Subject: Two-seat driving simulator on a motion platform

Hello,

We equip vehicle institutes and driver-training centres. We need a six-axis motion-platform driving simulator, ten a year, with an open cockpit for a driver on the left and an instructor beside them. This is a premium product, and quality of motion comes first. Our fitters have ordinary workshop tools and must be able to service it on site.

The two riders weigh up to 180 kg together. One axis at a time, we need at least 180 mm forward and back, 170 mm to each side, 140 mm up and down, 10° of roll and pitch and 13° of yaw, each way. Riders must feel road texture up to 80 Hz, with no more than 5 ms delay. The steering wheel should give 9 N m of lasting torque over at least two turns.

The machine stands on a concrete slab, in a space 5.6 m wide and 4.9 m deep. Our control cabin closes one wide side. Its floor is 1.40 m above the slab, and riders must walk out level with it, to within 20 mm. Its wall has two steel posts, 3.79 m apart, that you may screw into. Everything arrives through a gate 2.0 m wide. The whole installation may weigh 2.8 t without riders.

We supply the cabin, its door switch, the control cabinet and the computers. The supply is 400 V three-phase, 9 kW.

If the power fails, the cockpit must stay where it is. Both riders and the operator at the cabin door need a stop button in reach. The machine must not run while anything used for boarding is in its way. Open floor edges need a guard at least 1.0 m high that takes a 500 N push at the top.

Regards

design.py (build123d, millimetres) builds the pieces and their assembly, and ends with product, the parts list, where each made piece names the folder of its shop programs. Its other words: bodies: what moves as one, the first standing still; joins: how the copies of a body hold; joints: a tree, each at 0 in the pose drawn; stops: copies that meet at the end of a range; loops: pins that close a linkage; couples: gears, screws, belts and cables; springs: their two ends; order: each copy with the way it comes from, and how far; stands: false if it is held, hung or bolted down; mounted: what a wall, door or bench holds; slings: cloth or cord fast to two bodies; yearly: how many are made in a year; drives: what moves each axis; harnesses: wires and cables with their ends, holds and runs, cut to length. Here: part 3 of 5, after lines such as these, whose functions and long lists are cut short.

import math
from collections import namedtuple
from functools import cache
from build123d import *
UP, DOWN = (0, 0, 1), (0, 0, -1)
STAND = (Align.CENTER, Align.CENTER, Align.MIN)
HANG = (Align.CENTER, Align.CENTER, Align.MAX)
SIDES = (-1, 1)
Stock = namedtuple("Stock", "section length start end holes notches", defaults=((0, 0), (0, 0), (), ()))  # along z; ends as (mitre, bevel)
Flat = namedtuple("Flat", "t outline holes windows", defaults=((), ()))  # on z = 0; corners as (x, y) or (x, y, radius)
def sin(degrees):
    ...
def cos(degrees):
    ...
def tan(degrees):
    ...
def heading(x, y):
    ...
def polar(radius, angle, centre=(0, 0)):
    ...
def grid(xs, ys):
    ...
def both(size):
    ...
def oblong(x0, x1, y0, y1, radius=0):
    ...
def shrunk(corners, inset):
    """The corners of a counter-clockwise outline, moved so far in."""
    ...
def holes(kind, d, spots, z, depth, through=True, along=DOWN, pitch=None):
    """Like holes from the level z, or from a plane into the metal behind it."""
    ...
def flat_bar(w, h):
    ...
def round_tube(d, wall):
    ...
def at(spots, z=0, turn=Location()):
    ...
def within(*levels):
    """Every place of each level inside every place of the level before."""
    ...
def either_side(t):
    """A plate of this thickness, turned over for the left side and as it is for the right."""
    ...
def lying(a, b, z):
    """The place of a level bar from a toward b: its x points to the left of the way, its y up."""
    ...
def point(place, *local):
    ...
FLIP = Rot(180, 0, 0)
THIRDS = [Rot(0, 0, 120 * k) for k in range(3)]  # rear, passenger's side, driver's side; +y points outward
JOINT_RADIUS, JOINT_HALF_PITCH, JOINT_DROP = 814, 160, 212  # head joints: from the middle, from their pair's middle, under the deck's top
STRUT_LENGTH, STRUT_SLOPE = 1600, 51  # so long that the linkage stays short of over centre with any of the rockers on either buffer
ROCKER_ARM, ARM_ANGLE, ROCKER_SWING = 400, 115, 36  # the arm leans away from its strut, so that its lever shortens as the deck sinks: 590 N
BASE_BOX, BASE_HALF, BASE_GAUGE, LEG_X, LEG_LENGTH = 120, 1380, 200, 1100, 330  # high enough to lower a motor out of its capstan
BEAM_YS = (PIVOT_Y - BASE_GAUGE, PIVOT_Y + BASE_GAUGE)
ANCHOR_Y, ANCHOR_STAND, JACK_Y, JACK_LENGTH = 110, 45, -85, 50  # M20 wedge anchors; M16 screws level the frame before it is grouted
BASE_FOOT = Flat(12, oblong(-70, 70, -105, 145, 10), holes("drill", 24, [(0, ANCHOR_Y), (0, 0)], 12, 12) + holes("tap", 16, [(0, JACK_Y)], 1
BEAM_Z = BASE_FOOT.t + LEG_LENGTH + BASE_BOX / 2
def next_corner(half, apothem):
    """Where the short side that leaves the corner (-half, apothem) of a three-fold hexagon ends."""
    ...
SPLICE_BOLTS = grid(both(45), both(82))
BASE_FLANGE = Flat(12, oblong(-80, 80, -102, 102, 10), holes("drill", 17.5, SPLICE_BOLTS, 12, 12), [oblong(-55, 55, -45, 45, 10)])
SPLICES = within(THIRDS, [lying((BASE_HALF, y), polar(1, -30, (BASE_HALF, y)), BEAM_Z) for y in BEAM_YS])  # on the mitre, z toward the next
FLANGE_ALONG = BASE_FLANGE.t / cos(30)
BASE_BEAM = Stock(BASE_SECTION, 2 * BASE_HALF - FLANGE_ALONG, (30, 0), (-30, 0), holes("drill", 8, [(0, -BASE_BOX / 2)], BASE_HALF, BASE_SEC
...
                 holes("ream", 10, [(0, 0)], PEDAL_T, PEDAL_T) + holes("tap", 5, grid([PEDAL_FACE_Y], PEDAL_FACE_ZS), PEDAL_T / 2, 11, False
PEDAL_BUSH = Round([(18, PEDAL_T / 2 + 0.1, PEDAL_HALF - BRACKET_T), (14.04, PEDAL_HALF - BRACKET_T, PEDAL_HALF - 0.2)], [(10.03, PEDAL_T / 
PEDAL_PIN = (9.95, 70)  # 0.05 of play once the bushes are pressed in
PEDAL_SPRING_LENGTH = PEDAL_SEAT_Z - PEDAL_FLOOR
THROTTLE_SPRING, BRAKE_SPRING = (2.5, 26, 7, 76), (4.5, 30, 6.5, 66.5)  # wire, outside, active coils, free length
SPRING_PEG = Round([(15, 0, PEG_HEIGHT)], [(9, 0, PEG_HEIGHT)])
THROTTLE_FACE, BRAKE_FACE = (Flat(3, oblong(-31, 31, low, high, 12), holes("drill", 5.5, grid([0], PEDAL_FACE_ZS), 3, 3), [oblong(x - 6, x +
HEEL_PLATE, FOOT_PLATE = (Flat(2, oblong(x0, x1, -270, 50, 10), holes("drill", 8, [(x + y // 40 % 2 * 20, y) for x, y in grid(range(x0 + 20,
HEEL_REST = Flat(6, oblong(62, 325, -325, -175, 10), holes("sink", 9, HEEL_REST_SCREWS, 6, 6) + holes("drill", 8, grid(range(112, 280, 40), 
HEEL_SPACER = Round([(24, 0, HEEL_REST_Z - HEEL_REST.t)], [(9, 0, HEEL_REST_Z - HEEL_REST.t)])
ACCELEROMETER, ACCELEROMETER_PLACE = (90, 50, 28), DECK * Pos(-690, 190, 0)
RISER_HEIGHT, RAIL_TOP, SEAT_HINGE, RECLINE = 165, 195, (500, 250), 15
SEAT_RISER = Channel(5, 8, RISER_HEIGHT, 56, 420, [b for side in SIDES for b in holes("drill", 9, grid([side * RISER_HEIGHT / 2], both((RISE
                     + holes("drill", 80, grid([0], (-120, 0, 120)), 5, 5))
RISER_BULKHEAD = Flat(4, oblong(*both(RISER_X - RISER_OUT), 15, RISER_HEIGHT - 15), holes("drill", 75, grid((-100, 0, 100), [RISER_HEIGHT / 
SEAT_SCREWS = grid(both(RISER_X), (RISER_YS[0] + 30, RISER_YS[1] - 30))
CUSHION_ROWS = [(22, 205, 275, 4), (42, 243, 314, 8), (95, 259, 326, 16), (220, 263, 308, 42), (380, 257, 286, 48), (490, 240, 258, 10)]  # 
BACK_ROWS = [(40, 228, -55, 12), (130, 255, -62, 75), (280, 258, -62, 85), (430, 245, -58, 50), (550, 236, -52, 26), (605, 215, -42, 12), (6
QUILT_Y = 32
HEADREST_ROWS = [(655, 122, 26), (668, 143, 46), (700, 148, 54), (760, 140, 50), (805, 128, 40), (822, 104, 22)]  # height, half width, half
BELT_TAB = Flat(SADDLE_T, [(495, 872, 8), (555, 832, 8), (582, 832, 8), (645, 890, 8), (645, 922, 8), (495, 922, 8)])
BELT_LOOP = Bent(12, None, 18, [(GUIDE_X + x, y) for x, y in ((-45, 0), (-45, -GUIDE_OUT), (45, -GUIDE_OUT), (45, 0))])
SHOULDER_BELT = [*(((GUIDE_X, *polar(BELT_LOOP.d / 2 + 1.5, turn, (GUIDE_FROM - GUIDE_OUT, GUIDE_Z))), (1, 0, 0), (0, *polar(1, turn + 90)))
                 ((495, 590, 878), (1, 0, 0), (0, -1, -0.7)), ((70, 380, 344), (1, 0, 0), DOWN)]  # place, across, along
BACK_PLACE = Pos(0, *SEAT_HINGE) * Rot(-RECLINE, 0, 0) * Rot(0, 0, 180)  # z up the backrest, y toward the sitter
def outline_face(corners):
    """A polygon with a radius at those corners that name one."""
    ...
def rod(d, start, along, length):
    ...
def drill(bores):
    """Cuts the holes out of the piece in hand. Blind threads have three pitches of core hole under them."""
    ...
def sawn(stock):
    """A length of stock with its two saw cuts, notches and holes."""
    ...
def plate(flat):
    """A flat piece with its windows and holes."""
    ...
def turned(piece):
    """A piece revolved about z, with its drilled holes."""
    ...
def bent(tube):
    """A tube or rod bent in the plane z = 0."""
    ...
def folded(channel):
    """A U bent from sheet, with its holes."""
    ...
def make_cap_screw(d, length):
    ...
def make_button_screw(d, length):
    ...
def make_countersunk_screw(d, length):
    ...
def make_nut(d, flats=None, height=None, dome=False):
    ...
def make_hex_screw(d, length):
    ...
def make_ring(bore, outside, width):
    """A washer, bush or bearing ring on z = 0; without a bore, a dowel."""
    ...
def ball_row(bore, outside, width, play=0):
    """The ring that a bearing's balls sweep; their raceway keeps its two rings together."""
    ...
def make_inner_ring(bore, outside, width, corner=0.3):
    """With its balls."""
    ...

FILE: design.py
def make_outer_ring(bore, outside, width):
    """With its shields, which lie 0.3 inside the faces."""
    land = round(0.32 * (outside - bore))
    with BuildPart() as ring:
        add(make_ring(bore + land + 0.2, outside, width))
        chamfer(ring.edges().filter_by(GeomType.CIRCLE).sort_by(SortBy.RADIUS)[-2:], 0.3)
        with Locations((0, 0, 0), (0, 0, width)):
            Cylinder((outside - land) / 2, 0.6, mode=Mode.SUBTRACT)
        add(ball_row(bore, outside, width, 0.1), mode=Mode.SUBTRACT)
    return ring.part


def make_key(width, height, length):
    """DIN 6885 B, on the floor of its keyway at x = 0."""
    with BuildPart() as key:
        Box(height, width, length, align=(Align.MIN, Align.CENTER, Align.MIN))
    return key.part


def copies(piece, *levels):
    return [place * piece for place in within(*levels)]


# ---- Base frame

def make_base_beam():
    return sawn(BASE_BEAM)


def make_inner_tie():
    return sawn(INNER_TIE)


def make_outer_tie():
    return sawn(OUTER_TIE)


def make_base_flange():
    return plate(BASE_FLANGE)


def make_cross_member():
    return sawn(CROSS_MEMBER)


def make_base_post():
    return sawn(BASE_LEG)


def make_base_sole():
    return plate(BASE_FOOT)


def make_module_pad():
    return sawn(MODULE_PAD)


def make_connector_panel():
    return plate(CONNECTOR_PANEL)


def make_anchor():
    """The part of the anchor that stands above the concrete."""
    return make_ring(0, 20, ANCHOR_STAND)


def make_bulkhead_socket(size, wall):
    """A coupling through a wall that stands on z = 0, with its flange under it."""
    d, flats = SOCKET_SIZES[size]
    with BuildPart() as socket:
        with Locations((0, 0, wall / 2)):
            Cylinder(d / 2, wall + 2 * SOCKET_REACH)
        with BuildSketch():
            RegularPolygon(flats / 2, 6, major_radius=False)
        extrude(amount=-4)
        with Locations((0, 0, -SOCKET_REACH), (0, 0, wall + SOCKET_REACH)):
            Cylinder(d / 2 - 1.5, 24, mode=Mode.SUBTRACT)
        with Locations((0, 0, wall / 2)):
            Cylinder(d / 2 - 4, wall + 2 * SOCKET_REACH - 1)  # contact carrier
    return socket.part


def socket_places(size, z=0):
    return within(PANELS, at([spot for kind, *spot in PANEL_SOCKETS.values() if kind == size], z))


# ---- Drive module

def make_module_plate():
    return plate(MODULE_PLATE)


def rocker_outline():
    """A bell crank: the belt's sector about +x, the strut's arm beyond +y."""
    reach, back = math.hypot(*ARM_TIP), (ARM_EDGE - FREE_EDGE) / 2 - 180
    neck = polar(RIM_R, heading(*ARM_TIP) - math.degrees(math.acos((RIM_R ** 2 + reach ** 2 - ROCKER_BOSS_R ** 2) / (2 * RIM_R * reach))))
    heel, elbow = polar(ROCKER_BOSS_R / cos(back), ARM_EDGE - back), polar(ROCKER_BOSS_R, ARM_EDGE, ARM_TIP)
    with BuildSketch() as sketch:
        with BuildLine():
            ThreePointArc(RIM_END, (RIM_R, 0), neck)
            ThreePointArc(neck, polar(ROCKER_BOSS_R, ARM_ANGLE, ARM_TIP), elbow)
            Polyline(elbow, heel, RIM_END)
        make_face()
        for corner, radius in ((RIM_END, 6), (neck, 20), (heel, 100)):
            fillet(sketch.vertices().sort_by_distance(corner)[0], radius)
    return sketch.sketch


def groove_corners(over=1):
    """One tooth gap of the rim about +x, from so far outside the rim: two flanks, rounded where they meet."""
    half, floor = GROOVE_MOUTH / 2 + over * tan(GROOVE_FLANK), GROOVE_MOUTH / 2 - FLANK_DEPTH * tan(GROOVE_FLANK)
    return [(RIM_R + over, half), (RIM_R + over - half / tan(GROOVE_FLANK), 0, floor / cos(GROOVE_FLANK)), (RIM_R + over, -half)]


def make_rocker():
    groove = outline_face(groove_corners())
    with BuildPart() as rocker:
        extrude(rocker_outline(), amount=ROCKER_T / 2, both=True)
        for window in ROCKER_WINDOWS:
            extrude(outline_face(window), amount=ROCKER_T / 2, both=True, mode=Mode.SUBTRACT)
        extrude([Pos(0, 0, -ROCKER_T / 2) * Rot(0, 0, angle) * groove for angle in GROOVE_ANGLES], amount=ROCKER_T, mode=Mode.SUBTRACT)
        drill(ROCKER_HOLES)
    return rocker.part


def belt_side(off):
    """Half of the belt's way, so far outside its pitch line: from the capstan round an idler and along the rim to the clamp's end."""
    motor, idler = (MOTOR_X, 0), IDLER_SPOTS[1]
    leave = heading(idler[0] - MOTOR_X, idler[1]) - math.degrees(math.acos((CAPSTAN_R + IDLER_R) / math.dist(motor, idler)))
    land, end = heading(*idler), CLAMP_ANGLE + heading(CLAMP_R, CLAMP_LENGTH / 2)
    wraps = [(motor, CAPSTAN_R + off, 0, leave), (idler, IDLER_R - off, leave + 180, land + 180), ((0, 0), SECTOR_R + off, land, end)]
    arcs = [Edge.make_three_point_arc(*(polar(r, angle, centre) for angle in (a, (a + b) / 2, b))) for centre, r, a, b in wraps]
    return [arcs[0], Edge.make_line(arcs[0] @ 1, arcs[1] @ 0), *arcs[1:]]


def make_timing_belt():
    inner, outer = belt_side(-BELT_LAND), belt_side(BELT_BACK)  # without its teeth
    with BuildPart() as belt:
        extrude(Face(Wire([*inner, *outer, Edge.make_line(inner[0] @ 0, outer[0] @ 0), Edge.make_line(inner[-1] @ 1, outer[-1] @ 1)])), amount=BELT_WIDTH / 2, both=True)
        mirror(about=Plane.XZ)
    return belt.part


def make_belt_clamp():
    """A shoe, hollowed to lie on the belt's back."""
    with BuildPart() as clamp:
        extrude(outline_face(BELT_CLAMP.outline), amount=CLAMP_WALL, both=True)
        with Locations((0, 0, -CLAMP_R)):
            Cylinder(CLAMP_R, CLAMP_HEIGHT, rotation=(90, 0, 0), mode=Mode.SUBTRACT)
        drill(BELT_CLAMP.holes)
    return clamp.part


def make_clamp_backing():
    return plate(CLAMP_BACKING)


def make_pivot_housing():
    return turned(PIVOT_HOUSING)


def make_pivot_shaft():
    return turned(PIVOT_SHAFT)


def make_pivot_cap():
    return turned(PIVOT_CAP)


def make_slotted_nut(bore, outside, width):
    with BuildPart() as nut:
        add(make_ring(bore, outside, width))
        with PolarLocations(outside / 2, 4):
            Box(4, 5, width, align=STAND, mode=Mode.SUBTRACT)
    return nut.part


def make_rocker_encoder():
    with BuildPart() as encoder:
        Cylinder(ENCODER_D / 2, ENCODER_LENGTH, align=HANG)
        extrude(outline_face(oblong(-8, 8, -41, 41, 4)), amount=-2)  # mounting ears
        add(rod(12, ENCODER_SOCKET, (-1, 0, 0), 16))
        Cylinder(10.2, 26, align=HANG, mode=Mode.SUBTRACT)
        drill(holes("drill", 4.5, ENCODER_SCREWS, 0, 2))
    return encoder.part


def make_motor_stator():
    """Housing, windings, brake and encoder; the flange's face is z = 0."""
    with BuildPart() as motor:
        with BuildSketch():
            RectangleRounded(MOTOR_FLANGE, MOTOR_FLANGE, 22, rotation=45 + MOTOR_TURN)
        extrude(amount=-MOTOR_FLANGE_T)
        with BuildSketch():
            RegularPolygon(MOTOR_D / 2, 8, major_radius=False, rotation=22.5 + MOTOR_TURN)
        extrude(amount=70 - MOTOR_LENGTH)
        Cylinder(MOTOR_D / 2 - 6, MOTOR_LENGTH, align=HANG)
        chamfer(motor.edges().sort_by(Axis.Z)[0], 6)
        Cylinder(MOTOR_SPIGOT / 2 - 0.03, 4, align=STAND)
        for d, z in MOTOR_SOCKETS.values():
            add(rod(d, (0, 0, z), (-1, 0, 0), MOTOR_D / 2 + SOCKET_REACH))
        add([rod(40.2, (0, 0, 4), DOWN, 334), rod(ROTOR_D + 2, (0, 0, ROTOR_FROM - 1), UP, ROTOR_TO - ROTOR_FROM + 2)], mode=Mode.SUBTRACT)
        drill(holes("drill", 13.5, MOTOR_SCREWS, 0, MOTOR_FLANGE_T))
    return motor.part


def make_motor_rotor():
    with BuildPart() as rotor:
        add([rod(40, (0, 0, 6), DOWN, 335), rod(ROTOR_D, (0, 0, ROTOR_FROM), UP, ROTOR_TO - ROTOR_FROM)])
        Cylinder(MOTOR_SHAFT_D / 2 - 0.01, MOTOR_SHAFT_LENGTH, align=STAND)
        chamfer(rotor.edges().sort_by(Axis.Z)[-1], 1)
        add(Pos(MOTOR_KEY_FLOOR, 0, MOTOR_KEY_Z) * make_key(*MOTOR_KEY), mode=Mode.SUBTRACT)
        drill(holes("tap", 12, [(0, 0)], MOTOR_SHAFT_LENGTH, 28, False))
    return rotor.part


def tooth_gap():
    """One hobbed gap about +x, with involute flanks and a floor on which the belt's tooth seats."""
    rolling = HOB_MODULE * CAPSTAN_TEETH / 2
    root, base = rolling - (1.25 - TOOTH_SHIFT) * HOB_MODULE, rolling * cos(TOOTH_ANGLE)

    def involute(r):
        return math.tan(math.acos(base / r)) - math.acos(base / r)

    def flank(r, side):
        gap = HOB_MODULE * (math.pi / 2 - 2 * TOOTH_SHIFT * tan(TOOTH_ANGLE)) + TOOTH_BACKLASH
        return polar(r, side * math.degrees(gap / 2 / rolling + involute(r) - involute(rolling)))
    left, right = ([flank(r, side) for r in (root, (root + CAPSTAN_R) / 2, CAPSTAN_R)] for side in SIDES)
    return Face(Wire([Edge.make_three_point_arc(*left), Edge.make_line(left[2], right[2]), Edge.make_three_point_arc(*right), Edge.make_three_point_arc(left[0], (root, 0), right[0])]))


def make_capstan():
    gap = Pos(0, 0, TEETH_FROM) * tooth_gap()
    with BuildPart() as capstan:
        add(turned(CAPSTAN))
        extrude([Rot(0, 0, 360 * k / CAPSTAN_TEETH) * gap for k in range(CAPSTAN_TEETH)], amount=TEETH_TO - TEETH_FROM, dir=UP, mode=Mode.SUBTRACT)
        extrude(Pos(0, 0, CAPSTAN_FLOOR + 1) * outline_face(oblong(0, KEYWAY_TO, *both(MOTOR_KEY[0] / 2))), amount=-90, mode=Mode.SUBTRACT)
    return capstan.part


def make_capstan_washer():
    return turned(CAPSTAN_WASHER)


def make_idler():
    return turned(IDLER)


def make_idler_axle():
    return turned(IDLER_AXLE)


def make_circlip():
    with BuildPart() as clip:
        add(make_ring(23.9, 30, 1.2))
        with Locations((14, 0, 0)):
            Box(8, 3, 4, mode=Mode.SUBTRACT)
    return clip.part


def make_bridge_pier():
    return sawn(PIER)


def make_bridge():
    return plate(BRIDGE)


def make_stop_block():
    return sawn(STOP_BLOCK)


def make_buffer():
    with BuildPart() as buffer:
        Cylinder(BUFFER_D / 2, BUFFER_LENGTH, align=STAND)
        fillet(buffer.edges().sort_by(Axis.Z)[-1], 8)
        Cylinder(BUFFER_STUD / 2, 18, align=HANG)
    return buffer.part


def make_spring_pin():
    return turned(SPRING_PIN)


def make_spring_post():
    return sawn(SPRING_POST)


def make_balance_spring():
    """Along z from the middle of its rod end: the coils as a tube, with a plug screwed into each end."""
    bore, eye, ball = ROD_END
    with BuildPart() as spring:
        add([rod(18, (0, -ball / 2, 0), (0, 1, 0), ball), rod(eye, (0, -6, 0), (0, 1, 0), 12), rod(11, (0, 0, 0), UP, eye)])
        add([rod(SPRING_D - SPRING_WIRE, (0, 0, z), UP, SPRING_PLUG) for z in (eye - 6, SPRING_LENGTH - SPRING_PLUG)])
        add(Pos(0, 0, eye + 4) * make_ring(SPRING_D - 2 * SPRING_WIRE, SPRING_D, SPRING_LENGTH - eye - 14))
        add([rod(bore, (0, -ball, 0), (0, 1, 0), 2 * ball), rod(12, (0, 0, SPRING_LENGTH), DOWN, SPRING_PLUG)], mode=Mode.SUBTRACT)
    return spring.part


# ---- Struts

def make_wedge():
    return sawn(WEDGE)


def make_fixed_yoke():
    with BuildPart() as yoke:
        extrude(Plane.XZ * outline_face(FIXED_YOKE_SIDE), amount=YOKE_WIDTH / 2, both=True)
        Box(YOKE_BASE, YOKE_GAP, 2 * YOKE_HEIGHT, mode=Mode.SUBTRACT)
        extrude(Pos(0, 0, -YOKE_HEIGHT) * outline_face(YOKE_SOLE), amount=YOKE_BASE_T)
        drill(FIXED_YOKE_HOLES)
    return yoke.part


def make_strut_yoke():
    with BuildPart() as yoke:
        extrude(Plane.XZ * outline_face(STRUT_YOKE_FRONT), amount=EAR_R, both=True)
        extrude(Plane.YZ * outline_face(STRUT_YOKE_SIDE), amount=YOKE_WIDTH, both=True, mode=Mode.INTERSECT)
        drill(STRUT_YOKE_HOLES)
    return yoke.part


def make_joint_cross():
    with BuildPart() as cross:
        extrude(outline_face(CROSS_OUTLINE), amount=CROSS_T / 2, both=True)
        drill(CROSS_HOLES)
    return cross.part


def make_joint_pin():
    with BuildPart() as pin:
        add(turned(JOINT_PIN))
        with Locations(*[(x, 0, PIN_HEAD + 2) for x in both(PIN_FLATS / 2 + 5)]):
            Box(10, 40, 10, align=STAND, mode=Mode.SUBTRACT)  # spanner flats
    return pin.part


def make_needle_cup():
    bore, outside, width = NEEDLE_BEARING
    with BuildPart() as cup:
        add(make_ring(bore + 0.8, outside, width))
        with Locations((0, 0, width / 2)):
            Cylinder(outside / 2 - 1, width - 2, mode=Mode.SUBTRACT)  # its lips keep the needles in
    return cup.part


def make_swivel_spindle():
    return turned(SWIVEL_SPINDLE)


def make_swivel_housing():
    return turned(SWIVEL_HOUSING)


def make_swivel_cover():
    return turned(SWIVEL_COVER)


def make_lock_ring():
    return turned(LOCK_RING)


def make_strut_insert():
    return turned(STRUT_INSERT)


def make_strut_tube():
    return sawn(STRUT_TUBE)


def rocker_angles(surge=0, sway=0, heave=0, roll=0, pitch=0, yaw=0):
    """The six rocker angles that give the deck this pose, about the middle of its head joints."""
    middle = Pos(0, 0, DECK_Z - JOINT_DROP)
    pose = Pos(sway, -surge, heave) * middle * Rot(pitch, roll, yaw) * middle.inverse()
    angles = {}
    for k, (module, foot, hand) in enumerate(zip(MODULES, FEET, HANDS)):
        head, low = (module.inverse() * pose * foot * HEAD).position, (module.inverse() * foot).position
        reach, plan_squared = math.hypot(head.X, head.Y), STRUT_LENGTH ** 2 - (head.Z - low.Z) ** 2
        spread = math.degrees(math.acos((reach ** 2 + ROCKER_ARM ** 2 - plan_squared) / (2 * reach * ROCKER_ARM)))
        angles[f"rocker {k + 1}"] = round(heading(head.X, head.Y) + hand * (spread - ARM_ANGLE), 1)
    return angles


# ---- Raised floor, boots and cable duct

def make_long_edge_beam():
    return sawn(LONG_EDGE)


def make_short_edge_beam():
    return sawn(SHORT_EDGE)

def make_long_joist():
    return sawn(LONG_JOIST)


def make_short_joist():
    return sawn(SHORT_JOIST)


def make_cross_joist():
    return sawn(CROSS_JOIST)


def make_trimmer():
    return sawn(TRIMMER)


def make_joist_ledge():
    return plate(JOIST_LEDGE)


def make_cross_ledge():
    return plate(CROSS_LEDGE)


def make_corner_ledge():
    return plate(CORNER_LEDGE)


def make_hatch_ledge():
    return sawn(HATCH_LEDGE)


def make_joist_plate():
    return plate(HUB_PLATE)


def make_floor_post():
    return sawn(FLOOR_POST)


def make_floor_sole():
    return plate(FLOOR_SOLE)


def make_left_floor_panel():
    return plate(LEFT_BOOT_PANEL)


def make_right_floor_panel():
    return plate(RIGHT_BOOT_PANEL)


def make_corner_floor_panel():
    return plate(CORNER_PANEL)


def make_centre_floor_panel():
    return plate(CENTRE_PANEL)


def make_left_hatch():
    return plate(LEFT_HATCH)


def make_right_hatch():
    return plate(RIGHT_HATCH)


def make_edge_board():
    return plate(EDGE_BOARD)


def make_rail_packing():
    return sawn(RAIL_PACKING)


def make_boot_flap():
    return plate(BOOT_FLAP)


def make_boot_ring():
    return plate(BOOT_RING)


def boot_folds(grow, count=24):
    """The heap of creased folds that rises from the boot's pan and ends in a sleeve round the strut."""
    points = []
    for j, (z, radius, fold, tilt) in enumerate(BOOT_ROWS):
        row = Plane(Pos(-z / tan(STRUT_SLOPE), 0, z) * Rot(0, -tilt, 0))
        for k in range(count):
            crease = fold * (-1) ** k * (1 + 0.5 * sin(75 * k + 130 * j))
            points.append(row.from_local_coords((*polar(radius + crease, 360 * k / count + 0.3 * fold * sin(105 * k + 140 * j)), 0.5 * crease)))
    facets = [facet for i in range(len(points) - count) for before in [i - 1 + count * (i % count == 0)] for facet in ((before, i, i + count), (before, i + count, before + count))]
    normals = [(points[b] - points[a]).cross(points[c] - points[a]).normalized() for a, b, c in facets]
    grown = list(points)
    for facet, normal in list(zip(facets, normals)) * 8:  # each corner settles where it stands off all its facets alike
        for i in facet:
            grown[i] += normal * 0.2 * (grow - (grown[i] - points[i]).dot(normal))
    for rim, (_, radius, _, _) in ((slice(count), BOOT_ROWS[0]), (slice(-count, None), BOOT_ROWS[-1])):
        middle = sum(points[rim], Vector()) / count
        grown[rim] = [p + (p - middle) * (grow / radius) + Vector(0, 0, grow * (rim.start is None)) for p in points[rim]]
    return Solid(Shell([Face(Wire.make_polygon(corners)) for corners in [[grown[i] for i in facet] for facet in facets] + [grown[:count][::-1], grown[-count:]]]))


def boot_form(grow=0):
    """What the right-hand boot covers, grown by so much."""
    with BuildPart() as form:
        extrude(Pos(0, 0, 1) * outline_face(shrunk(BOOT_OPENING, -BOOT_RING_W - grow)), amount=BOOT_RING_H - 1 + grow)
        extrude(Pos(0, 0, BOOT_PAN + grow) * outline_face(shrunk(BOOT_OPENING, grow)), amount=BOOT_RING_H, mode=Mode.SUBTRACT)
        add(boot_folds(grow))
    return form.part


@cache
def make_right_boot():
    with BuildPart() as boot:
        add(boot_form(BOOT_T))
        add(boot_form(), mode=Mode.SUBTRACT)
        split(bisect_by=Plane.XY.offset(COLLAR_Z), keep=Keep.BOTTOM)
    return boot.part


def make_boot_band():
    """On the strut above z = 0, over the boot's hem below it."""
    with BuildPart() as band:
        for z, wall in ((0, 3.5), (-5, 2.8 - BOOT_T)):
            add(Pos(0, 0, z) * sawn(Stock(round_tube(TUBE_D + 7, wall), 5, (SEAT_TILT, 0), (SEAT_TILT, 0))))
    return band.part


def make_left_boot():
    with BuildPart() as boot:
        mirror(make_right_boot(), about=Plane.YZ)
    return boot.part


def make_cable_duct():
    return sawn(CABLE_DUCT)


def make_duct_strap():
    return plate(DUCT_STRAP)


def make_duct_nose():
    return plate(DUCT_NOSE)


def make_duct_end():
    return plate(DUCT_END)


def make_duct_lug():
    return plate(DUCT_LUG)


def make_gland():
    with BuildPart() as gland:
        Cylinder(10, 8, align=HANG)
        Cylinder(11, GLAND_HEIGHT, align=STAND)
        fillet(gland.edges().sort_by(Axis.Z)[-1], 5)
        add(make_nut(20, 24, 16))
        Cylinder(UMBILICAL_D / 2 + 0.1, 3 * GLAND_HEIGHT, mode=Mode.SUBTRACT)
    return gland.part


# ---- Railing and steps

def make_railing_keeper():
    return sawn(RAIL_KEEPER)


def make_wall_block():
    return plate(WALL_BLOCK)


def make_stile():
    return sawn(STILE)


def make_top_rail():
    return sawn(TOP_RAIL)


def make_mid_rail():
    return sawn(MID_RAIL)


def make_bottom_rail():
    return sawn(BOTTOM_RAIL)


def make_end_top_rail():
    return sawn(END_TOP_RAIL)


def make_end_mid_rail():
    return sawn(END_MID_RAIL)


def make_end_bottom_rail():
    return sawn(END_BOTTOM_RAIL)


def make_wing_top_rail():
    return sawn(WING_TOP_RAIL)


def make_wing_bottom_rail():
    return sawn(WING_BOTTOM_RAIL)


def rail_at(z, x=0):
    return lying((x, 0), (x + 1, 0), z)


def mitred_rails(places, z):
    return [place * rail_at(z) * Rot(0, 0, 90 + 90 * side) for place, side in places]


def stile_at(x):
    return Pos(x, 0, RAIL_T) * Rot(0, 0, 90)


def make_step_rest():
    return sawn(STEP_REST)


def make_step_stay():
    return sawn(STEP_STAY)


def make_step_link():
    return plate(STEP_LINK)


def make_step_nose():
    return plate(STEP_NOSE)


def make_step_stringer():
    return sawn(STRINGER)


def make_step_prop():
    return sawn(STEP_PROP)


def make_step_tread():
    return folded(STEP_TREAD)


def make_step_landing():
    return folded(STEP_LANDING)


def make_step_handrail():
    with BuildPart() as rail:
        add(bent(STEP_HANDRAIL))
        drill(HANDRAIL_HOLES)
    return rail.part


def make_handrail_plug():
    with BuildPart() as plug:
        Cylinder(HANDRAIL_D / 2, 4, align=STAND)
        fillet(plug.edges().sort_by(Axis.Z)[-1], 2)
        Cylinder((HANDRAIL_D + PLUG_SQUEEZE) / 2 - STEP_HANDRAIL.wall, 11, align=HANG)
    return plug.part


def make_stringer_plug():
    """A pad on z = 0, with a spigot that fills the stringer's end."""
    w, h, wall, r = (STEP_SECTION[word] for word in ("w", "h", "wall", "r"))
    with BuildPart() as plug:
        extrude(outline_face(oblong(*both(w / 2 + 1), *both(h / 2 / sin(STEP_SLOPE) + 1), r)), amount=STEP_PAD)
        add(UP_STRINGER * sawn(Stock(flat_bar(w - 2 * wall + PLUG_SQUEEZE, h - 2 * r), 35, STRINGER.start)))
    return plug.part


def make_star_knob():
    """DIN 6336, 40 with an M8 stud."""
    with BuildPart() as knob:
        with BuildSketch(Plane.XY.offset(13)) as star:
            Circle(20)
            with PolarLocations(22.4, 7):
                Circle(6, mode=Mode.SUBTRACT)
            fillet(star.vertices(), 2.4)
        extrude(amount=13)
        Cylinder(7, 13, align=STAND)
        Cylinder(4, 20, align=HANG)
    return knob.part


# ---- Deck

def make_front_skin():
    return plate(FRONT_SKIN)


def make_rear_skin():
    return plate(REAR_SKIN)


def make_front_underskin():
    return plate(FRONT_UNDERSKIN)


def make_rear_underskin():
    return plate(REAR_UNDERSKIN)


def make_front_rim():
    return sawn(FRONT_RIM)


def make_corner_rim():
    return sawn(CORNER_RIM)


def make_shoulder_rim():
    return sawn(SHOULDER_RIM)


def make_waist_rim():
    return sawn(WAIST_RIM)


def make_side_rim():
    return sawn(SIDE_RIM)


def make_rear_rim():
    return sawn(REAR_RIM)


def rim_places(k, sides=SIDES):
    return [DECK * lying(*((side * x, y) for x, y in RIM_LINE[k + 1:k + 3]), CORE_Z) * Rot(0, 0, 90 - 90 * side) for side in sides]


def make_front_rib():
    return sawn(FRONT_RIB)


def make_middle_rib():
    return sawn(MIDDLE_RIB)


def make_rear_rib():
    return sawn(REAR_RIB)


def rib_place(k):
    return DECK * lying((-deck_edge(RIB_YS[k], RIM_W)[0], RIB_YS[k]), (0, RIB_YS[k]), CORE_Z)


def make_deck_stringer():
    return sawn(DECK_STRINGER)


def make_front_stringer():
    return sawn(FRONT_STRINGER)


def make_deck_block():
    return sawn(DECK_BLOCK)


def make_corner_web():
    return sawn(CORNER_WEB)


def make_outer_web():
    return sawn(OUTER_WEB)


def make_inner_web():
    return sawn(INNER_WEB)


def make_short_web():
    return sawn(SHORT_WEB)


def make_long_web():
    return sawn(LONG_WEB)


def make_deck_insert():
    return sawn(DECK_INSERT)


def make_seat_anchor():
    return turned(SEAT_ANCHOR)


def make_edge_strip():
    return plate(EDGE_STRIP)


def make_twin_bracket():
    return sawn(TWIN_BRACKET)


def belly_form():
    """A shallow bell on z = 0."""
    with BuildPart() as form:
        for share, rise in ((1, 0), (0.78, 0.2), (0.58, 0.48), (0.4, 0.76), (0.2, 1)):
            with BuildSketch(Plane.XY.offset(rise * BELLY_DEPTH)):
                Ellipse(*(half * share for half in BELLY_HALF))
        loft()
    return form.part


def make_belly():
    with BuildPart() as belly:
        add(belly_form())
        add(Pos(0, 0, -BELLY_T) * belly_form(), mode=Mode.SUBTRACT)
    return belly.part


# ---- Tube frames

def make_front_hoop():
    return bent(FRONT_HOOP)


def make_knee_post():
    return bent(KNEE_POST)


def make_post_thigh():
    return sawn(POST_THIGH)


def make_hoop_shoe():
    return sawn(HOOP_SHOE)


def make_post_shoe():
    return sawn(POST_SHOE)


def make_back_post():
    return sawn(BACK_POST)


def make_crossbar():
    return sawn(CROSSBAR)


def make_left_diagonal():
    return sawn(LEFT_DIAGONAL)


def make_right_diagonal():
    return sawn(RIGHT_DIAGONAL)


def make_left_side_brace():
    return sawn(LEFT_SIDE_BRACE)


def make_right_side_brace():
    return sawn(RIGHT_SIDE_BRACE)


def make_left_knee_brace():
    return sawn(LEFT_KNEE_BRACE)


def make_right_knee_brace():
    return sawn(RIGHT_KNEE_BRACE)


def make_frame_plate():
    return plate(FRAME_FOOT)


def make_corner_plate():
    return plate(CORNER_FOOT)


def make_hoop_plate():
    return plate(HOOP_FOOT_PLATE)


def make_rear_hoop():
    return bent(REAR_HOOP)


def make_rear_stay():
    return sawn(REAR_STAY)


def make_rear_brace():
    return sawn(REAR_BRACE)


# ---- Dash, pedestal and steering

def make_dash_plate():
    return plate(DASH)


def make_pedestal_side():
    return plate(PEDESTAL_SIDE)


def make_pedestal_base():
    return plate(PEDESTAL_FOOT)


def make_pedestal_cover():
    return plate(PEDESTAL_COVER)


def make_dash_cheek():
    return plate(CHEEK)


def make_dash_shelf():
    return plate(SHELF)


def make_steering_plate():
    return plate(MOTOR_PLATE)


def make_steering_stator():
    with BuildPart() as motor:
        Cylinder(WHEEL_MOTOR_D / 2, WHEEL_MOTOR_LENGTH, align=HANG)
        fillet(motor.edges().sort_by(Axis.Z)[0], 14)
        Cylinder(30, 4, align=STAND)
        Cylinder(13, WHEEL_MOTOR_LENGTH + 3, align=HANG)  # encoder cap
        add([rod(d, (0, 0, z), (1, 0, 0), WHEEL_MOTOR_D / 2 + 16) for d, z in WHEEL_SOCKETS.values()])
        add([rod(30.2, (0, 0, 4), DOWN, 174), rod(72, (0, 0, -29), DOWN, 112)], mode=Mode.SUBTRACT)
        drill(holes("tap", 8, WHEEL_MOTOR_SCREWS, 0, 18, False))
    return motor.part


def make_steering_rotor():
    with BuildPart() as rotor:
        add([rod(30, (0, 0, 14), DOWN, 183), rod(70, (0, 0, -30), DOWN, 110)])
        Cylinder(WHEEL_SHAFT[0] / 2 - 0.01, WHEEL_SHAFT[1], align=STAND)
        add(Pos(WHEEL_KEY_FLOOR, 0, 20) * make_key(*WHEEL_KEY), mode=Mode.SUBTRACT)
        drill(holes("tap", 8, [(0, 0)], WHEEL_SHAFT[1], 24, False))
    return rotor.part


def make_steering_hub():
    with BuildPart() as hub:
        add(turned(WHEEL_HUB))
        extrude(outline_face(oblong(0, WHEEL_KEYWAY_TO, *both(WHEEL_KEY[0] / 2))), amount=WHEEL_Z, mode=Mode.SUBTRACT)
    return hub.part


def make_steering_wheel():
    rim = (WHEEL_D - WHEEL_GRIP) / 2
    spoke = Plane.XZ * outline_face([(38, 0), (55, 0), (rim, WHEEL_DISH - 2), (rim, WHEEL_DISH + 3), (55, 5), (38, 5)])
    with BuildPart() as wheel:
        Cylinder(46, 5, align=STAND)
        for turn in (0, 180, 270):
            extrude(Rot(0, 0, turn) * spoke, amount=19, both=True)
        with Locations((0, 0, WHEEL_DISH)):
            Torus(rim, WHEEL_GRIP / 2, rotation=(0, 0, 90))
        drill(holes("drill", 5.5, WHEEL_SCREWS, 5, 5) + holes("drill", 40, [(0, 0)], 5, 5))
    return wheel.part


def make_cockpit_board():
    return plate(Flat(BOARD_T, oblong(*both(BOARD_SIZE[0] / 2), *both(BOARD_SIZE[1] / 2)), holes("drill", 3.2, BOARD_SCREWS, BOARD_T, BOARD_T)))


def make_standoff():
    with BuildPart() as standoff:
        with BuildSketch():
            RegularPolygon(2.75, 6, major_radius=False)
        extrude(amount=-STANDOFF)
        Cylinder(1.5, STANDOFF + 6, align=HANG)
        Cylinder(1.5, 7.5, align=HANG, mode=Mode.SUBTRACT)
    return standoff.part


def make_grommet():
    with BuildPart() as grommet:
        add(Pos(0, 0, -2) * make_ring(GROMMET_D - 4, GROMMET_D + 6, DASH_T + 4))
        add(make_ring(GROMMET_D, GROMMET_D + 8, DASH_T), mode=Mode.SUBTRACT)
    return grommet.part


def make_stop_box():
    with BuildPart() as box:
        with BuildSketch():
            RectangleRounded(STOP_BOX[0], STOP_BOX[0], 5)
        extrude(amount=STOP_BOX[1])
        chamfer(box.edges().group_by(Axis.Z)[-1], 3)
        drill(holes("tap", 5, STOP_BOX_SCREWS, 0, 12, False, UP))
    return box.part


def make_stop_button():
    with BuildPart() as button:
        revolve(Plane.XZ * outline_face([(0, 0), (14, 0), (14, 16), (20, 18), (20, 30, 6), (0, 30)]), Axis.Z)
    return button.part


def make_stop_post():
    return folded(STOP_POST)


# ---- Clamps on the hoops

def make_u_bolt():
    with BuildPart() as bolt:
        with BuildLine(Plane.YZ) as path:
            Line((-U_BOLT_HALF, U_BOLT_LEG), (-U_BOLT_HALF, 0))
            ThreePointArc((-U_BOLT_HALF, 0), (0, -U_BOLT_HALF), (U_BOLT_HALF, 0))
            Line((U_BOLT_HALF, 0), (U_BOLT_HALF, U_BOLT_LEG))
        with BuildSketch(Plane((0, -U_BOLT_HALF, U_BOLT_LEG))):
            Circle(4)
        sweep(path=path.line)
    return bolt.part


def make_narrow_saddle():
    return plate(NARROW_SADDLE)


def make_wide_saddle():
    return plate(WIDE_SADDLE)


def make_dash_stay():
    return sawn(DASH_STAY)


def make_side_arm():
    return bent(GRAB_RAIL)


def make_side_arm_plate():
    return plate(ARM_PLATE)


def make_side_arm_brace():
    return sawn(GRAB_BRACE)


# ---- Pedals

def make_pedal_plate():
    return plate(PEDAL_PLATE)


def make_pedal_spacer():
    return turned(PEDAL_SPACER)


def make_pedal_bracket():
    return folded(PEDAL_BRACKET)


def make_pedal_arm():
    return plate(PEDAL_ARM)


def make_pedal_bush():
    return turned(PEDAL_BUSH)


def make_pedal_pin():
    return make_ring(0, *PEDAL_PIN)


def make_set_screw():
    with BuildPart() as screw:
        Cylinder(2.5, 10, align=HANG)
        chamfer(screw.edges().sort_by(Axis.Z)[0], 0.7)
        with BuildSketch():
            RegularPolygon(1.25, 6, major_radius=False)
        extrude(amount=-3, mode=Mode.SUBTRACT)
    return screw.part


def make_spring_peg():
    return turned(SPRING_PEG)

def coil(wire, outside, *_):
    return make_ring(outside - 2 * wire, outside, PEDAL_SPRING_LENGTH)


def make_throttle_spring():
    return coil(*THROTTLE_SPRING)


def make_brake_spring():
    return coil(*BRAKE_SPRING)


def make_throttle_face():
    return plate(THROTTLE_FACE)


def make_brake_face():
    return plate(BRAKE_FACE)


def make_pedal_sensor():
    with BuildPart() as sensor:
        Cylinder(13, 15, align=STAND)
        extrude(outline_face(oblong(-24, 24, -6, 6, 5)), amount=4)
        Cylinder(8.2, 11, align=STAND, mode=Mode.SUBTRACT)
        drill(holes("drill", 3.4, SENSOR_EARS, 4, 4))
    return sensor.part


def make_pedal_box():
    width, length, height = PEDAL_BOX
    with BuildPart() as box:
        Box(width, length, height, align=STAND)
        chamfer(box.edges().filter_by(Axis.Y), 3)
        with Locations(*[(x, 0, z) for x in both(width / 2) for z in (20, 39, 58)], *[(x, 0, height) for x in both(18)]):
            Box(6, length - 16, 6, mode=Mode.SUBTRACT)  # grooves of the extruded case
        add([rod(12, (x, 0, z), (0, -1, 0), length / 2 + 12) for x, z in PEDAL_BOX_SOCKETS])
        drill(holes("tap", 5, PEDAL_BOX_SCREWS, 0, 12, False, UP))
    return box.part


def make_heel_plate():
    return plate(HEEL_PLATE)


def make_foot_plate():
    return plate(FOOT_PLATE)


def make_heel_rest():
    return plate(HEEL_REST)


def make_heel_spacer():
    return turned(HEEL_SPACER)


def make_accelerometer():
    with BuildPart() as sensor:
        Box(*ACCELEROMETER, align=STAND)
        chamfer(sensor.edges().group_by(Axis.Z)[-1], 3)
        add(rod(12, (0, 0, ACCELEROMETER[2] / 2), (1, 0, 0), ACCELEROMETER[0] / 2 + 12))
    return sensor.part


# ---- Seats

def padding(half, back, front, bolster):
    """A section through a cushion, with a bolster on each side of its flat middle."""
    edge = min(0.3 * (front - back), 24)
    side = [(half - 8, back, edge), (half, front + bolster, edge), (half - 58, front + bolster + 1, edge), (half * 0.54, front, edge)]
    return outline_face(side + other_side(side))


def make_seat_cushion():
    with BuildPart() as cushion:
        loft([Plane.XZ.offset(-y) * padding(half, RAIL_TOP, top, bolster) for y, half, top, bolster in CUSHION_ROWS])
    return cushion.part


def make_seat_back():
    with BuildPart() as back:
        loft([Pos(0, 0, z) * padding(half, rear, QUILT_Y, bolster) for z, half, rear, bolster in BACK_ROWS])
    return back.part


def make_seat_quilt():
    with BuildPart() as pad:
        with Locations((0, QUILT_Y + 4, 335)):
            Box(240, 8, 400)
        for side in SIDES:
            with Locations(*[Pos(0, QUILT_Y + 8, z) * Rot(0, side * 52, 0) for z in range(10, 680, 90)]):
                Box(700, 5, 4, mode=Mode.SUBTRACT)
    return pad.part


def make_headrest():
    with BuildPart() as headrest:
        loft([Pos(0, 5, z) * outline_face(oblong(-half, half, -deep, deep, 0.8 * deep)) for z, half, deep in HEADREST_ROWS])
        add([rod(12, (x, -8, BACK_ROWS[-1][0]), UP, 60) for x in both(100)])
    return headrest.part


def make_seat():
    """The frame: two runners, the pan, and the recliners that carry the backrest."""
    with BuildPart() as seat:
        with Locations(*[(x, sum(RISER_YS) / 2, RISER_HEIGHT) for x in both(RISER_X)]):
            Box(36, 420, RAIL_TOP - RISER_HEIGHT, align=STAND)
        with Locations((0, 320, RAIL_TOP)):
            Box(470, 480, 8, align=HANG)
        for x in both(RISER_X):
            foot = [point(BACK_PLACE, 0, y, BACK_ROWS[0][0])[1:] for y in (-50, 4)]
            extrude(Plane.YZ.offset(x) * outline_face([(502, RAIL_TOP), (558, RAIL_TOP), *foot]), amount=20, both=True)
        drill(holes("tap", 8, SEAT_SCREWS, RISER_HEIGHT, 19, False, UP))
    return seat.part


def make_lap_belt():
    half = [(235, RAIL_TOP - 6), (268, RAIL_TOP - 6, 5), (268, 342, 25), (190, 342, 25), (130, 294, 25)]
    outside = [(235, RAIL_TOP - 8), (270, RAIL_TOP - 8, 7), (270, 344, 27), (189, 344, 27), (129, 296, 23)]
    with BuildPart() as belt:
        extrude(Plane.XZ.offset(-380) * outline_face(half + other_side(half) + (outside + other_side(outside))[::-1]), amount=24, both=True)
        with Locations((0, 380, 294)):
            Box(70, 56, 14, align=STAND)  # buckle
    return belt.part


def make_belt_reel():
    with BuildPart() as reel:
        add(plate(NARROW_SADDLE._replace(outline=oblong(-14, REEL_OVER + 20, -40, 40, 5))))
        add(rod(REEL_D, (REEL_OVER, -32, REEL_D / 2 + 1), (0, 1, 0), 64))
    return reel.part


def make_right_shoulder_belt():
    """From the reel through its loop and over the backrest, then down across the seat to the lap belt."""
    reel = point(DECK.inverse() * REELS[1] * ON_SADDLE, REEL_OVER + REEL_D / 2, 0, REEL_D / 2 + 1)
    with BuildPart() as belt:
        loft([Plane(spot, x_dir=across, z_dir=along) * outline_face(oblong(-24, 24, -1, 1)) for spot, across, along in [(reel, (0, -1, 0), UP)] + SHOULDER_BELT], ruled=True)
    return belt.part


def make_left_shoulder_belt():
    with BuildPart() as belt:
        mirror(make_right_shoulder_belt(), about=Plane.YZ)
    return belt.part


def make_seat_riser():
    return folded(SEAT_RISER)


def make_riser_bulkhead():
    return plate(RISER_BULKHEAD)


def make_belt_tab():
    return plate(BELT_TAB)


def make_belt_loop():
    return bent(BELT_LOOP)


if __name__ == "__main__":
    assembly = Compound(children=[
        *copies(make_base_beam(), THIRDS, [lying((BASE_HALF - FLANGE_ALONG, y), (-BASE_HALF, y), BEAM_Z) for y in BEAM_YS]),  # Base beam
        *copies(make_inner_tie(), THIRDS, lying((-BASE_HALF, BEAM_YS[0]), next_corner(BASE_HALF, BEAM_YS[0]), BEAM_Z)),  # Inner tie
        *copies(make_outer_tie(), THIRDS, lying((-BASE_HALF, BEAM_YS[1]), next_corner(BASE_HALF, BEAM_YS[1]), BEAM_Z)),  # Outer tie
        *copies(make_base_flange(), SPLICES, [Pos(0, 0, -BASE_FLANGE.t), Location()]),  # Base flange
        *copies(make_hex_screw(16, 45), SPLICES, at(SPLICE_BOLTS, -BASE_FLANGE.t, FLIP)),  # Flange bolt
        *copies(make_nut(16), SPLICES, at(SPLICE_BOLTS, BASE_FLANGE.t)),  # Flange nut
        *copies(make_cross_member(), THIRDS, [lying((x, BEAM_YS[0] + BASE_BOX / 2), (x, BEAM_YS[1]), BEAM_Z) for x in CROSS_XS]),  # Cross member
        *copies(make_base_post(), THIRDS, LEG_PLACES, Pos(0, 0, BASE_FOOT.t)),  # Base post
        *copies(make_base_sole(), THIRDS, LEG_PLACES),  # Base sole
        *copies(make_hex_screw(16, JACK_LENGTH), THIRDS, LEG_PLACES, Pos(0, JACK_Y, JACK_LENGTH)),  # Levelling screw
        *copies(make_anchor(), THIRDS, LEG_PLACES, Pos(0, ANCHOR_Y, 0)),  # Anchor
        *copies(make_ring(21, 37, 3), THIRDS, LEG_PLACES, Pos(0, ANCHOR_Y, BASE_FOOT.t)),  # Anchor washer
        *copies(make_nut(20), THIRDS, LEG_PLACES, Pos(0, ANCHOR_Y, BASE_FOOT.t + 3)),  # Anchor nut
        *copies(make_module_pad(), MODULES, [lying((PAD_FROM, y), (PAD_TO, y), -MODULE_T - PAD_T / 2) for y in both(MOUNT_Y)]),  # Module pad
        *copies(make_connector_panel(), PANELS),  # Connector panel
        *copies(make_bulkhead_socket("M23", CONNECTOR_PANEL.t), socket_places("M23")),  # Power socket
        *copies(make_nut(*SOCKET_SIZES["M23"], 4), socket_places("M23", CONNECTOR_PANEL.t)),  # Power socket nut
        *copies(make_bulkhead_socket("M17", CONNECTOR_PANEL.t), socket_places("M17")),  # Feedback socket
        *copies(make_nut(*SOCKET_SIZES["M17"], 4), socket_places("M17", CONNECTOR_PANEL.t)),  # Feedback socket nut
        *copies(make_bulkhead_socket("M12", CONNECTOR_PANEL.t), socket_places("M12")),  # Signal socket
        *copies(make_nut(*SOCKET_SIZES["M12"], 4), socket_places("M12", CONNECTOR_PANEL.t)),  # Signal socket nut
        *copies(make_cap_screw(6, 20), PANELS, Pos(*EARTH_STUD_AT) * FLIP),  # Earth stud
        *copies(make_nut(6), PANELS, Pos(*EARTH_STUD_AT, CONNECTOR_PANEL.t)),  # Earth nut
        *copies(make_module_plate(), MODULES, Pos(0, 0, -MODULE_T)),  # Module plate
        *copies(make_cap_screw(12, 45), MODULES, at(MOUNT_SCREWS)),  # Module screw
        *copies(make_ring(0, 10, 40), MODULES, at(grid([DOWEL_X], both(MOUNT_Y)), -MODULE_T - 15)),  # Module dowel
        *copies(make_pivot_housing(), MODULES),  # Pivot housing
        *copies(make_cap_screw(10, 35), MODULES, at(HOUSING_SCREWS, HOUSING_TOP)),  # Housing screw
        *copies(make_outer_ring(*PIVOT_BEARING), MODULES, [Pos(0, 0, z) for z in PIVOT_BEARING_ZS]),  # Pivot bearing outer
        *copies(make_inner_ring(*PIVOT_BEARING, PIVOT_CORNER), MODULES, [Pos(0, 0, z) for z in PIVOT_BEARING_ZS]),  # Pivot bearing inner
        *copies(make_pivot_shaft(), MODULES),  # Pivot shaft
        *copies(make_slotted_nut(*PIVOT_NUT), MODULES, Pos(0, 0, PIVOT_BEARING_ZS[1] - PIVOT_NUT[2])),  # Pivot lock nut
        *copies(make_pivot_cap(), MODULES),  # Pivot cap
        *copies(make_cap_screw(5, 16), MODULES, at(CAP_SCREWS, ENCODER_Z, FLIP)),  # Cap screw
        *copies(make_rocker_encoder(), MODULES, Pos(0, 0, ENCODER_Z)),  # Rocker encoder
        *copies(make_ring(12.05, 20, 24), MODULES, Pos(0, 0, ENCODER_Z - 25)),  # Encoder hub
        *copies(make_cap_screw(4, 10), MODULES, at(ENCODER_SCREWS, ENCODER_Z - 2, FLIP)),  # Encoder screw
        *copies(make_timing_belt(), MODULES, Pos(0, 0, BELT_Z)),  # Timing belt
        *copies(make_rocker(), ROCKERS),  # Rocker
        *copies(make_cap_screw(10, 70), MODULES, at(HUB_SCREWS, ROCKER_TOP)),  # Rocker screw
        *copies(make_motor_stator(), MODULES, MOTOR_PLACE),  # Motor stator
        *copies(make_motor_rotor(), MODULES, MOTOR_PLACE),  # Motor rotor
        *copies(make_cap_screw(12, 45), MODULES, MOTOR_PLACE, at(MOTOR_SCREWS, -MOTOR_FLANGE_T, FLIP)),  # Motor screw
        *copies(make_key(*MOTOR_KEY), MODULES, MOTOR_PLACE, Pos(MOTOR_KEY_FLOOR, 0, MOTOR_KEY_Z)),  # Capstan key
        *copies(make_capstan(), MODULES, Pos(MOTOR_X, 0, 0)),  # Capstan
        *copies(make_capstan_washer(), MODULES, Pos(MOTOR_X, 0, CAPSTAN_FLOOR)),  # Capstan washer
        *copies(make_cap_screw(12, 35), MODULES, Pos(MOTOR_X, 0, CAPSTAN_FLOOR + CAPSTAN_WASHER_T)),  # Capstan screw
        *copies(make_belt_clamp(), MODULES, CLAMPS),  # Belt clamp
        *copies(make_clamp_backing(), MODULES, CLAMPS, Pos(0, 0, -CLAMP_REACH - BACKING_T)),  # Clamp backing
        *copies(make_cap_screw(8, 60), MODULES, CLAMPS, at(CLAMP_SCREWS, CLAMP_WALL)),  # Clamp screw
        *copies(make_idler_axle(), MODULES, AXLE_PLACES),  # Idler axle
        *copies(make_idler(), MODULES, at(IDLER_SPOTS)),  # Idler
        *copies(make_outer_ring(*IDLER_BEARING), MODULES, at(IDLER_SPOTS), [Pos(0, 0, IDLER_FROM), Pos(0, 0, IDLER_TO - IDLER_BEARING[2])]),  # Idler bearing outer
        *copies(make_inner_ring(*IDLER_BEARING), MODULES, at(IDLER_SPOTS), [Pos(0, 0, IDLER_FROM), Pos(0, 0, IDLER_TO - IDLER_BEARING[2])]),  # Idler bearing inner
        *copies(make_circlip(), MODULES, at(IDLER_SPOTS, CIRCLIP_Z)),  # Idler circlip
        *copies(make_bridge_pier(), MODULES, Pos(PIER_X, 0, 0)),  # Bridge pier
        *copies(make_ring(0, 10, 24), MODULES, at(BRIDGE_DOWELS, -13) + at(BRIDGE_DOWELS, BRIDGE_Z - 11)),  # Bridge dowel
        *copies(make_bridge(), MODULES, Pos(0, 0, BRIDGE_Z)),  # Bridge
        *copies(make_cap_screw(12, 140), MODULES, at(BRIDGE_SCREWS, BRIDGE_Z + BRIDGE_T)),  # Bridge screw
        *copies(make_outer_ring(*SUPPORT_BEARING), MODULES, Pos(MOTOR_X, 0, BRIDGE_Z + 2)),  # Support bearing outer
        *copies(make_inner_ring(*SUPPORT_BEARING), MODULES, Pos(MOTOR_X, 0, BRIDGE_Z + 2)),  # Support bearing inner
        *copies(make_stop_block(), handed(stop_places)),  # Stop block
        *copies(make_cap_screw(12, 130), handed(stop_places), at(STOP_SCREWS, STOP_HEIGHT)),  # Stop screw
        *copies(make_buffer(), handed(stop_places), Pos(-STOP_T / 2, 0, BELT_Z) * Rot(0, -90, 0)),  # Buffer
        *copies(make_ring(0, 12, SENSOR_LENGTH), handed(sensor_places), Pos(0, 0, SENSOR_TIP - SENSOR_LENGTH)),  # Limit sensor
        *copies(make_nut(12, 17, 4), handed(sensor_places)),  # Sensor nut
        *copies(make_spring_pin(), handed(lambda hand: [Pos(SPRING_PIN_AT[0], hand * SPRING_PIN_AT[1], ROCKER_TOP)])),  # Spring pin
        *copies(make_cap_screw(12, 80), handed(lambda hand: [Pos(SPRING_PIN_AT[0], hand * SPRING_PIN_AT[1], ROCKER_Z) * FLIP])),  # Pin screw
        *copies(make_spring_post(), handed(post_places)),  # Spring post
        *copies(make_cap_screw(12, 55), handed(post_places), at(POST_SCREWS, -MODULE_T, FLIP)),  # Post screw
        *copies(make_balance_spring(), SPRINGS),  # Balance spring
        *copies(make_cap_screw(12, 35), SPRINGS, Pos(0, ROD_END[2] / 2, 0) * Rot(-90, 0, 0)),  # Rod end screw
        *copies(make_nut(12), SPRINGS, Pos(0, 0, SPRING_LENGTH + POST_GAP) * FLIP),  # Tension nut
        *copies(make_hex_screw(12, TENSION_LENGTH), SPRINGS, Pos(0, 0, SPRING_LENGTH + POST_GAP + SPRING_POST_T)),  # Tension screw
        *copies(make_wedge(), WEDGES),  # Wedge
        *copies(make_cap_screw(10, 80), WEDGES, at(WEDGE_SCREWS, -ROCKER_T, FLIP)),  # Wedge screw
        *copies(make_ring(0, 10, 24), WEDGES, Pos(0, 0, -13)),  # Wedge dowel
        *copies(make_fixed_yoke(), JOINTS),  # Fixed yoke
        *copies(make_cap_screw(8, 30), JOINTS, at(YOKE_SCREWS, YOKE_FLOOR)),  # Yoke screw
        *copies(make_ring(0, 10, 24), JOINTS, Pos(0, 0, -YOKE_HEIGHT - 11)),  # Yoke dowel
        *copies(make_strut_yoke(), JOINTS),  # Strut yoke
        *copies(make_joint_cross(), JOINTS),  # Joint cross
        *copies(make_joint_pin(), JOINTS, CROSS_ARMS),  # Joint pin
        *copies(make_ring(*THRUST_WASHER), JOINTS, CROSS_ARMS, Pos(0, 0, CROSS_HALF)),  # Thrust washer
        *copies(make_needle_cup(), JOINTS, CROSS_ARMS, Pos(0, 0, NEEDLE_FROM)),  # Needle bearing cup
        *copies(make_ring(NEEDLE_BEARING[0], NEEDLE_BEARING[1] - 2.04, NEEDLE_BEARING[2] - 2.1), JOINTS, CROSS_ARMS, Pos(0, 0, NEEDLE_FROM + 1.05)),  # Needle bearing needles
        *copies(make_swivel_spindle(), FEET),  # Swivel spindle
        *copies(make_outer_ring(*SWIVEL_BEARING), FEET, [Pos(0, 0, SWIVEL_Z), Pos(0, 0, SWIVEL_Z + SWIVEL_BEARING[2])]),  # Swivel bearing outer
        *copies(make_inner_ring(*SWIVEL_BEARING), FEET, [Pos(0, 0, SWIVEL_Z), Pos(0, 0, SWIVEL_Z + SWIVEL_BEARING[2])]),  # Swivel bearing inner
        *copies(make_slotted_nut(*SWIVEL_NUT), FEET, Pos(0, 0, SWIVEL_END)),  # Swivel lock nut
        *copies(make_swivel_housing(), FEET),  # Swivel housing
        *copies(make_swivel_cover(), FEET),  # Swivel cover
        *copies(make_cap_screw(5, 16), FEET, at(SWIVEL_SCREWS, SWIVEL_Z - 8, FLIP)),  # Swivel screw
        *copies(make_lock_ring(), FEET, STRUT_ENDS),  # Lock ring
        *copies(make_strut_insert(), FEET, STRUT_ENDS),  # Strut insert
        *copies(make_strut_tube(), FEET, Pos(0, 0, SWIVEL_TOP + INSERT_COLLAR)),  # Strut tube
        *copies(make_long_edge_beam(), JOISTS["Long edge beam"]),  # Long edge beam
        *copies(make_short_edge_beam(), JOISTS["Short edge beam"]),  # Short edge beam
        *copies(make_short_joist(), JOISTS["Short joist"]),  # Short joist
        *copies(make_long_joist(), JOISTS["Long joist"]),  # Long joist
        *copies(make_cross_joist(), JOISTS["Cross joist"]),  # Cross joist
        *copies(make_trimmer(), JOISTS["Trimmer"]),  # Trimmer
        LEDGE_LEVEL * make_joist_plate(),  # Joist plate-1
        *copies(make_joist_ledge(), JOIST_LEDGES),  # Joist ledge
        *copies(make_cross_ledge(), CROSS_LEDGES),  # Cross ledge
        *copies(make_corner_ledge(), CORNER_LEDGES),  # Corner ledge
        *copies(make_hatch_ledge(), HATCH_LEDGES),  # Hatch ledge
        *copies(make_ring(*FRAME_NUT), LEDGE_SCREWS, Pos(0, 0, -LEDGE_T - FRAME_NUT[2])),  # Frame rivet nut
        *copies(make_cap_screw(8, 25), LEDGE_SCREWS),  # Ledge screw
        *copies(make_floor_post(), FLOOR_POSTS, Pos(0, 0, FLOOR_SOLE.t)),  # Floor post
        *copies(make_floor_sole(), FLOOR_POSTS),  # Floor sole
        *copies(make_left_floor_panel(), THIRDS, PANEL_LEVEL),  # Left floor panel
        *copies(make_right_floor_panel(), THIRDS, PANEL_LEVEL),  # Right floor panel
        *copies(make_corner_floor_panel(), CORNERS, PANEL_LEVEL),  # Corner floor panel
        PANEL_LEVEL * make_centre_floor_panel(),  # Centre floor panel-1
        *copies(make_left_hatch(), THIRDS, PANEL_LEVEL),  # Left hatch
        *copies(make_right_hatch(), THIRDS, PANEL_LEVEL),  # Right hatch
        *copies(make_edge_board(), THIRDS, PANEL_LEVEL),  # Edge board
        *copies(make_rail_packing(), RAIL_PACKINGS),  # Rail packing
        *copies(make_boot_flap(), BOOT_FLAPS),  # Boot flap
        *copies(make_ring(*RIVET_NUT), FLOOR_SCREWS, Pos(0, 0, -FLOOR_T - RIVET_NUT[2])),  # Rivet nut
        *copies(make_countersunk_screw(6, 35), FLOOR_SCREWS),  # Floor screw
        *copies(make_boot_ring(), FLOOR, THIRDS, either_side(BOOT_RING_H), Pos(*BOOT_AT, 0)),  # Boot ring
        *copies(make_left_boot(), FLOOR, THIRDS, Pos(-BOOT_AT[0], BOOT_AT[1], 0)),  # Left boot
        *copies(make_right_boot(), FLOOR, THIRDS, Pos(*BOOT_AT, 0)),  # Right boot
        *copies(make_boot_band(), [foot * Pos(0, 0, (FLOOR_Z + COLLAR_Z - foot.position.Z) / sin(STRUT_SLOPE)) for foot in FEET]),  # Boot band
        DUCT * make_cable_duct(),  # Cable duct-1
        *copies(make_duct_strap(), DUCT_STRAPS),  # Duct strap
        *copies(make_button_screw(5, 20), DUCT_STRAPS, at(DUCT_SCREWS, DUCT_STRAP.t)),  # Duct screw
        DUCT * Pos(0, 0, -DUCT_NOSE.t) * make_duct_nose(),  # Duct nose-1
        DUCT_END_PLACE * make_duct_end(),  # Duct end-1
        *copies(make_duct_lug(), DUCT_END_PLACE, Pos(0, 0, -DUCT_LUG.t), either_side(DUCT_LUG.t)),  # Duct lug
        *copies(make_button_screw(5, 10), DUCT_END_PLACE, at(DUCT_END_SCREWS, DUCT_END.t)),  # Duct end screw
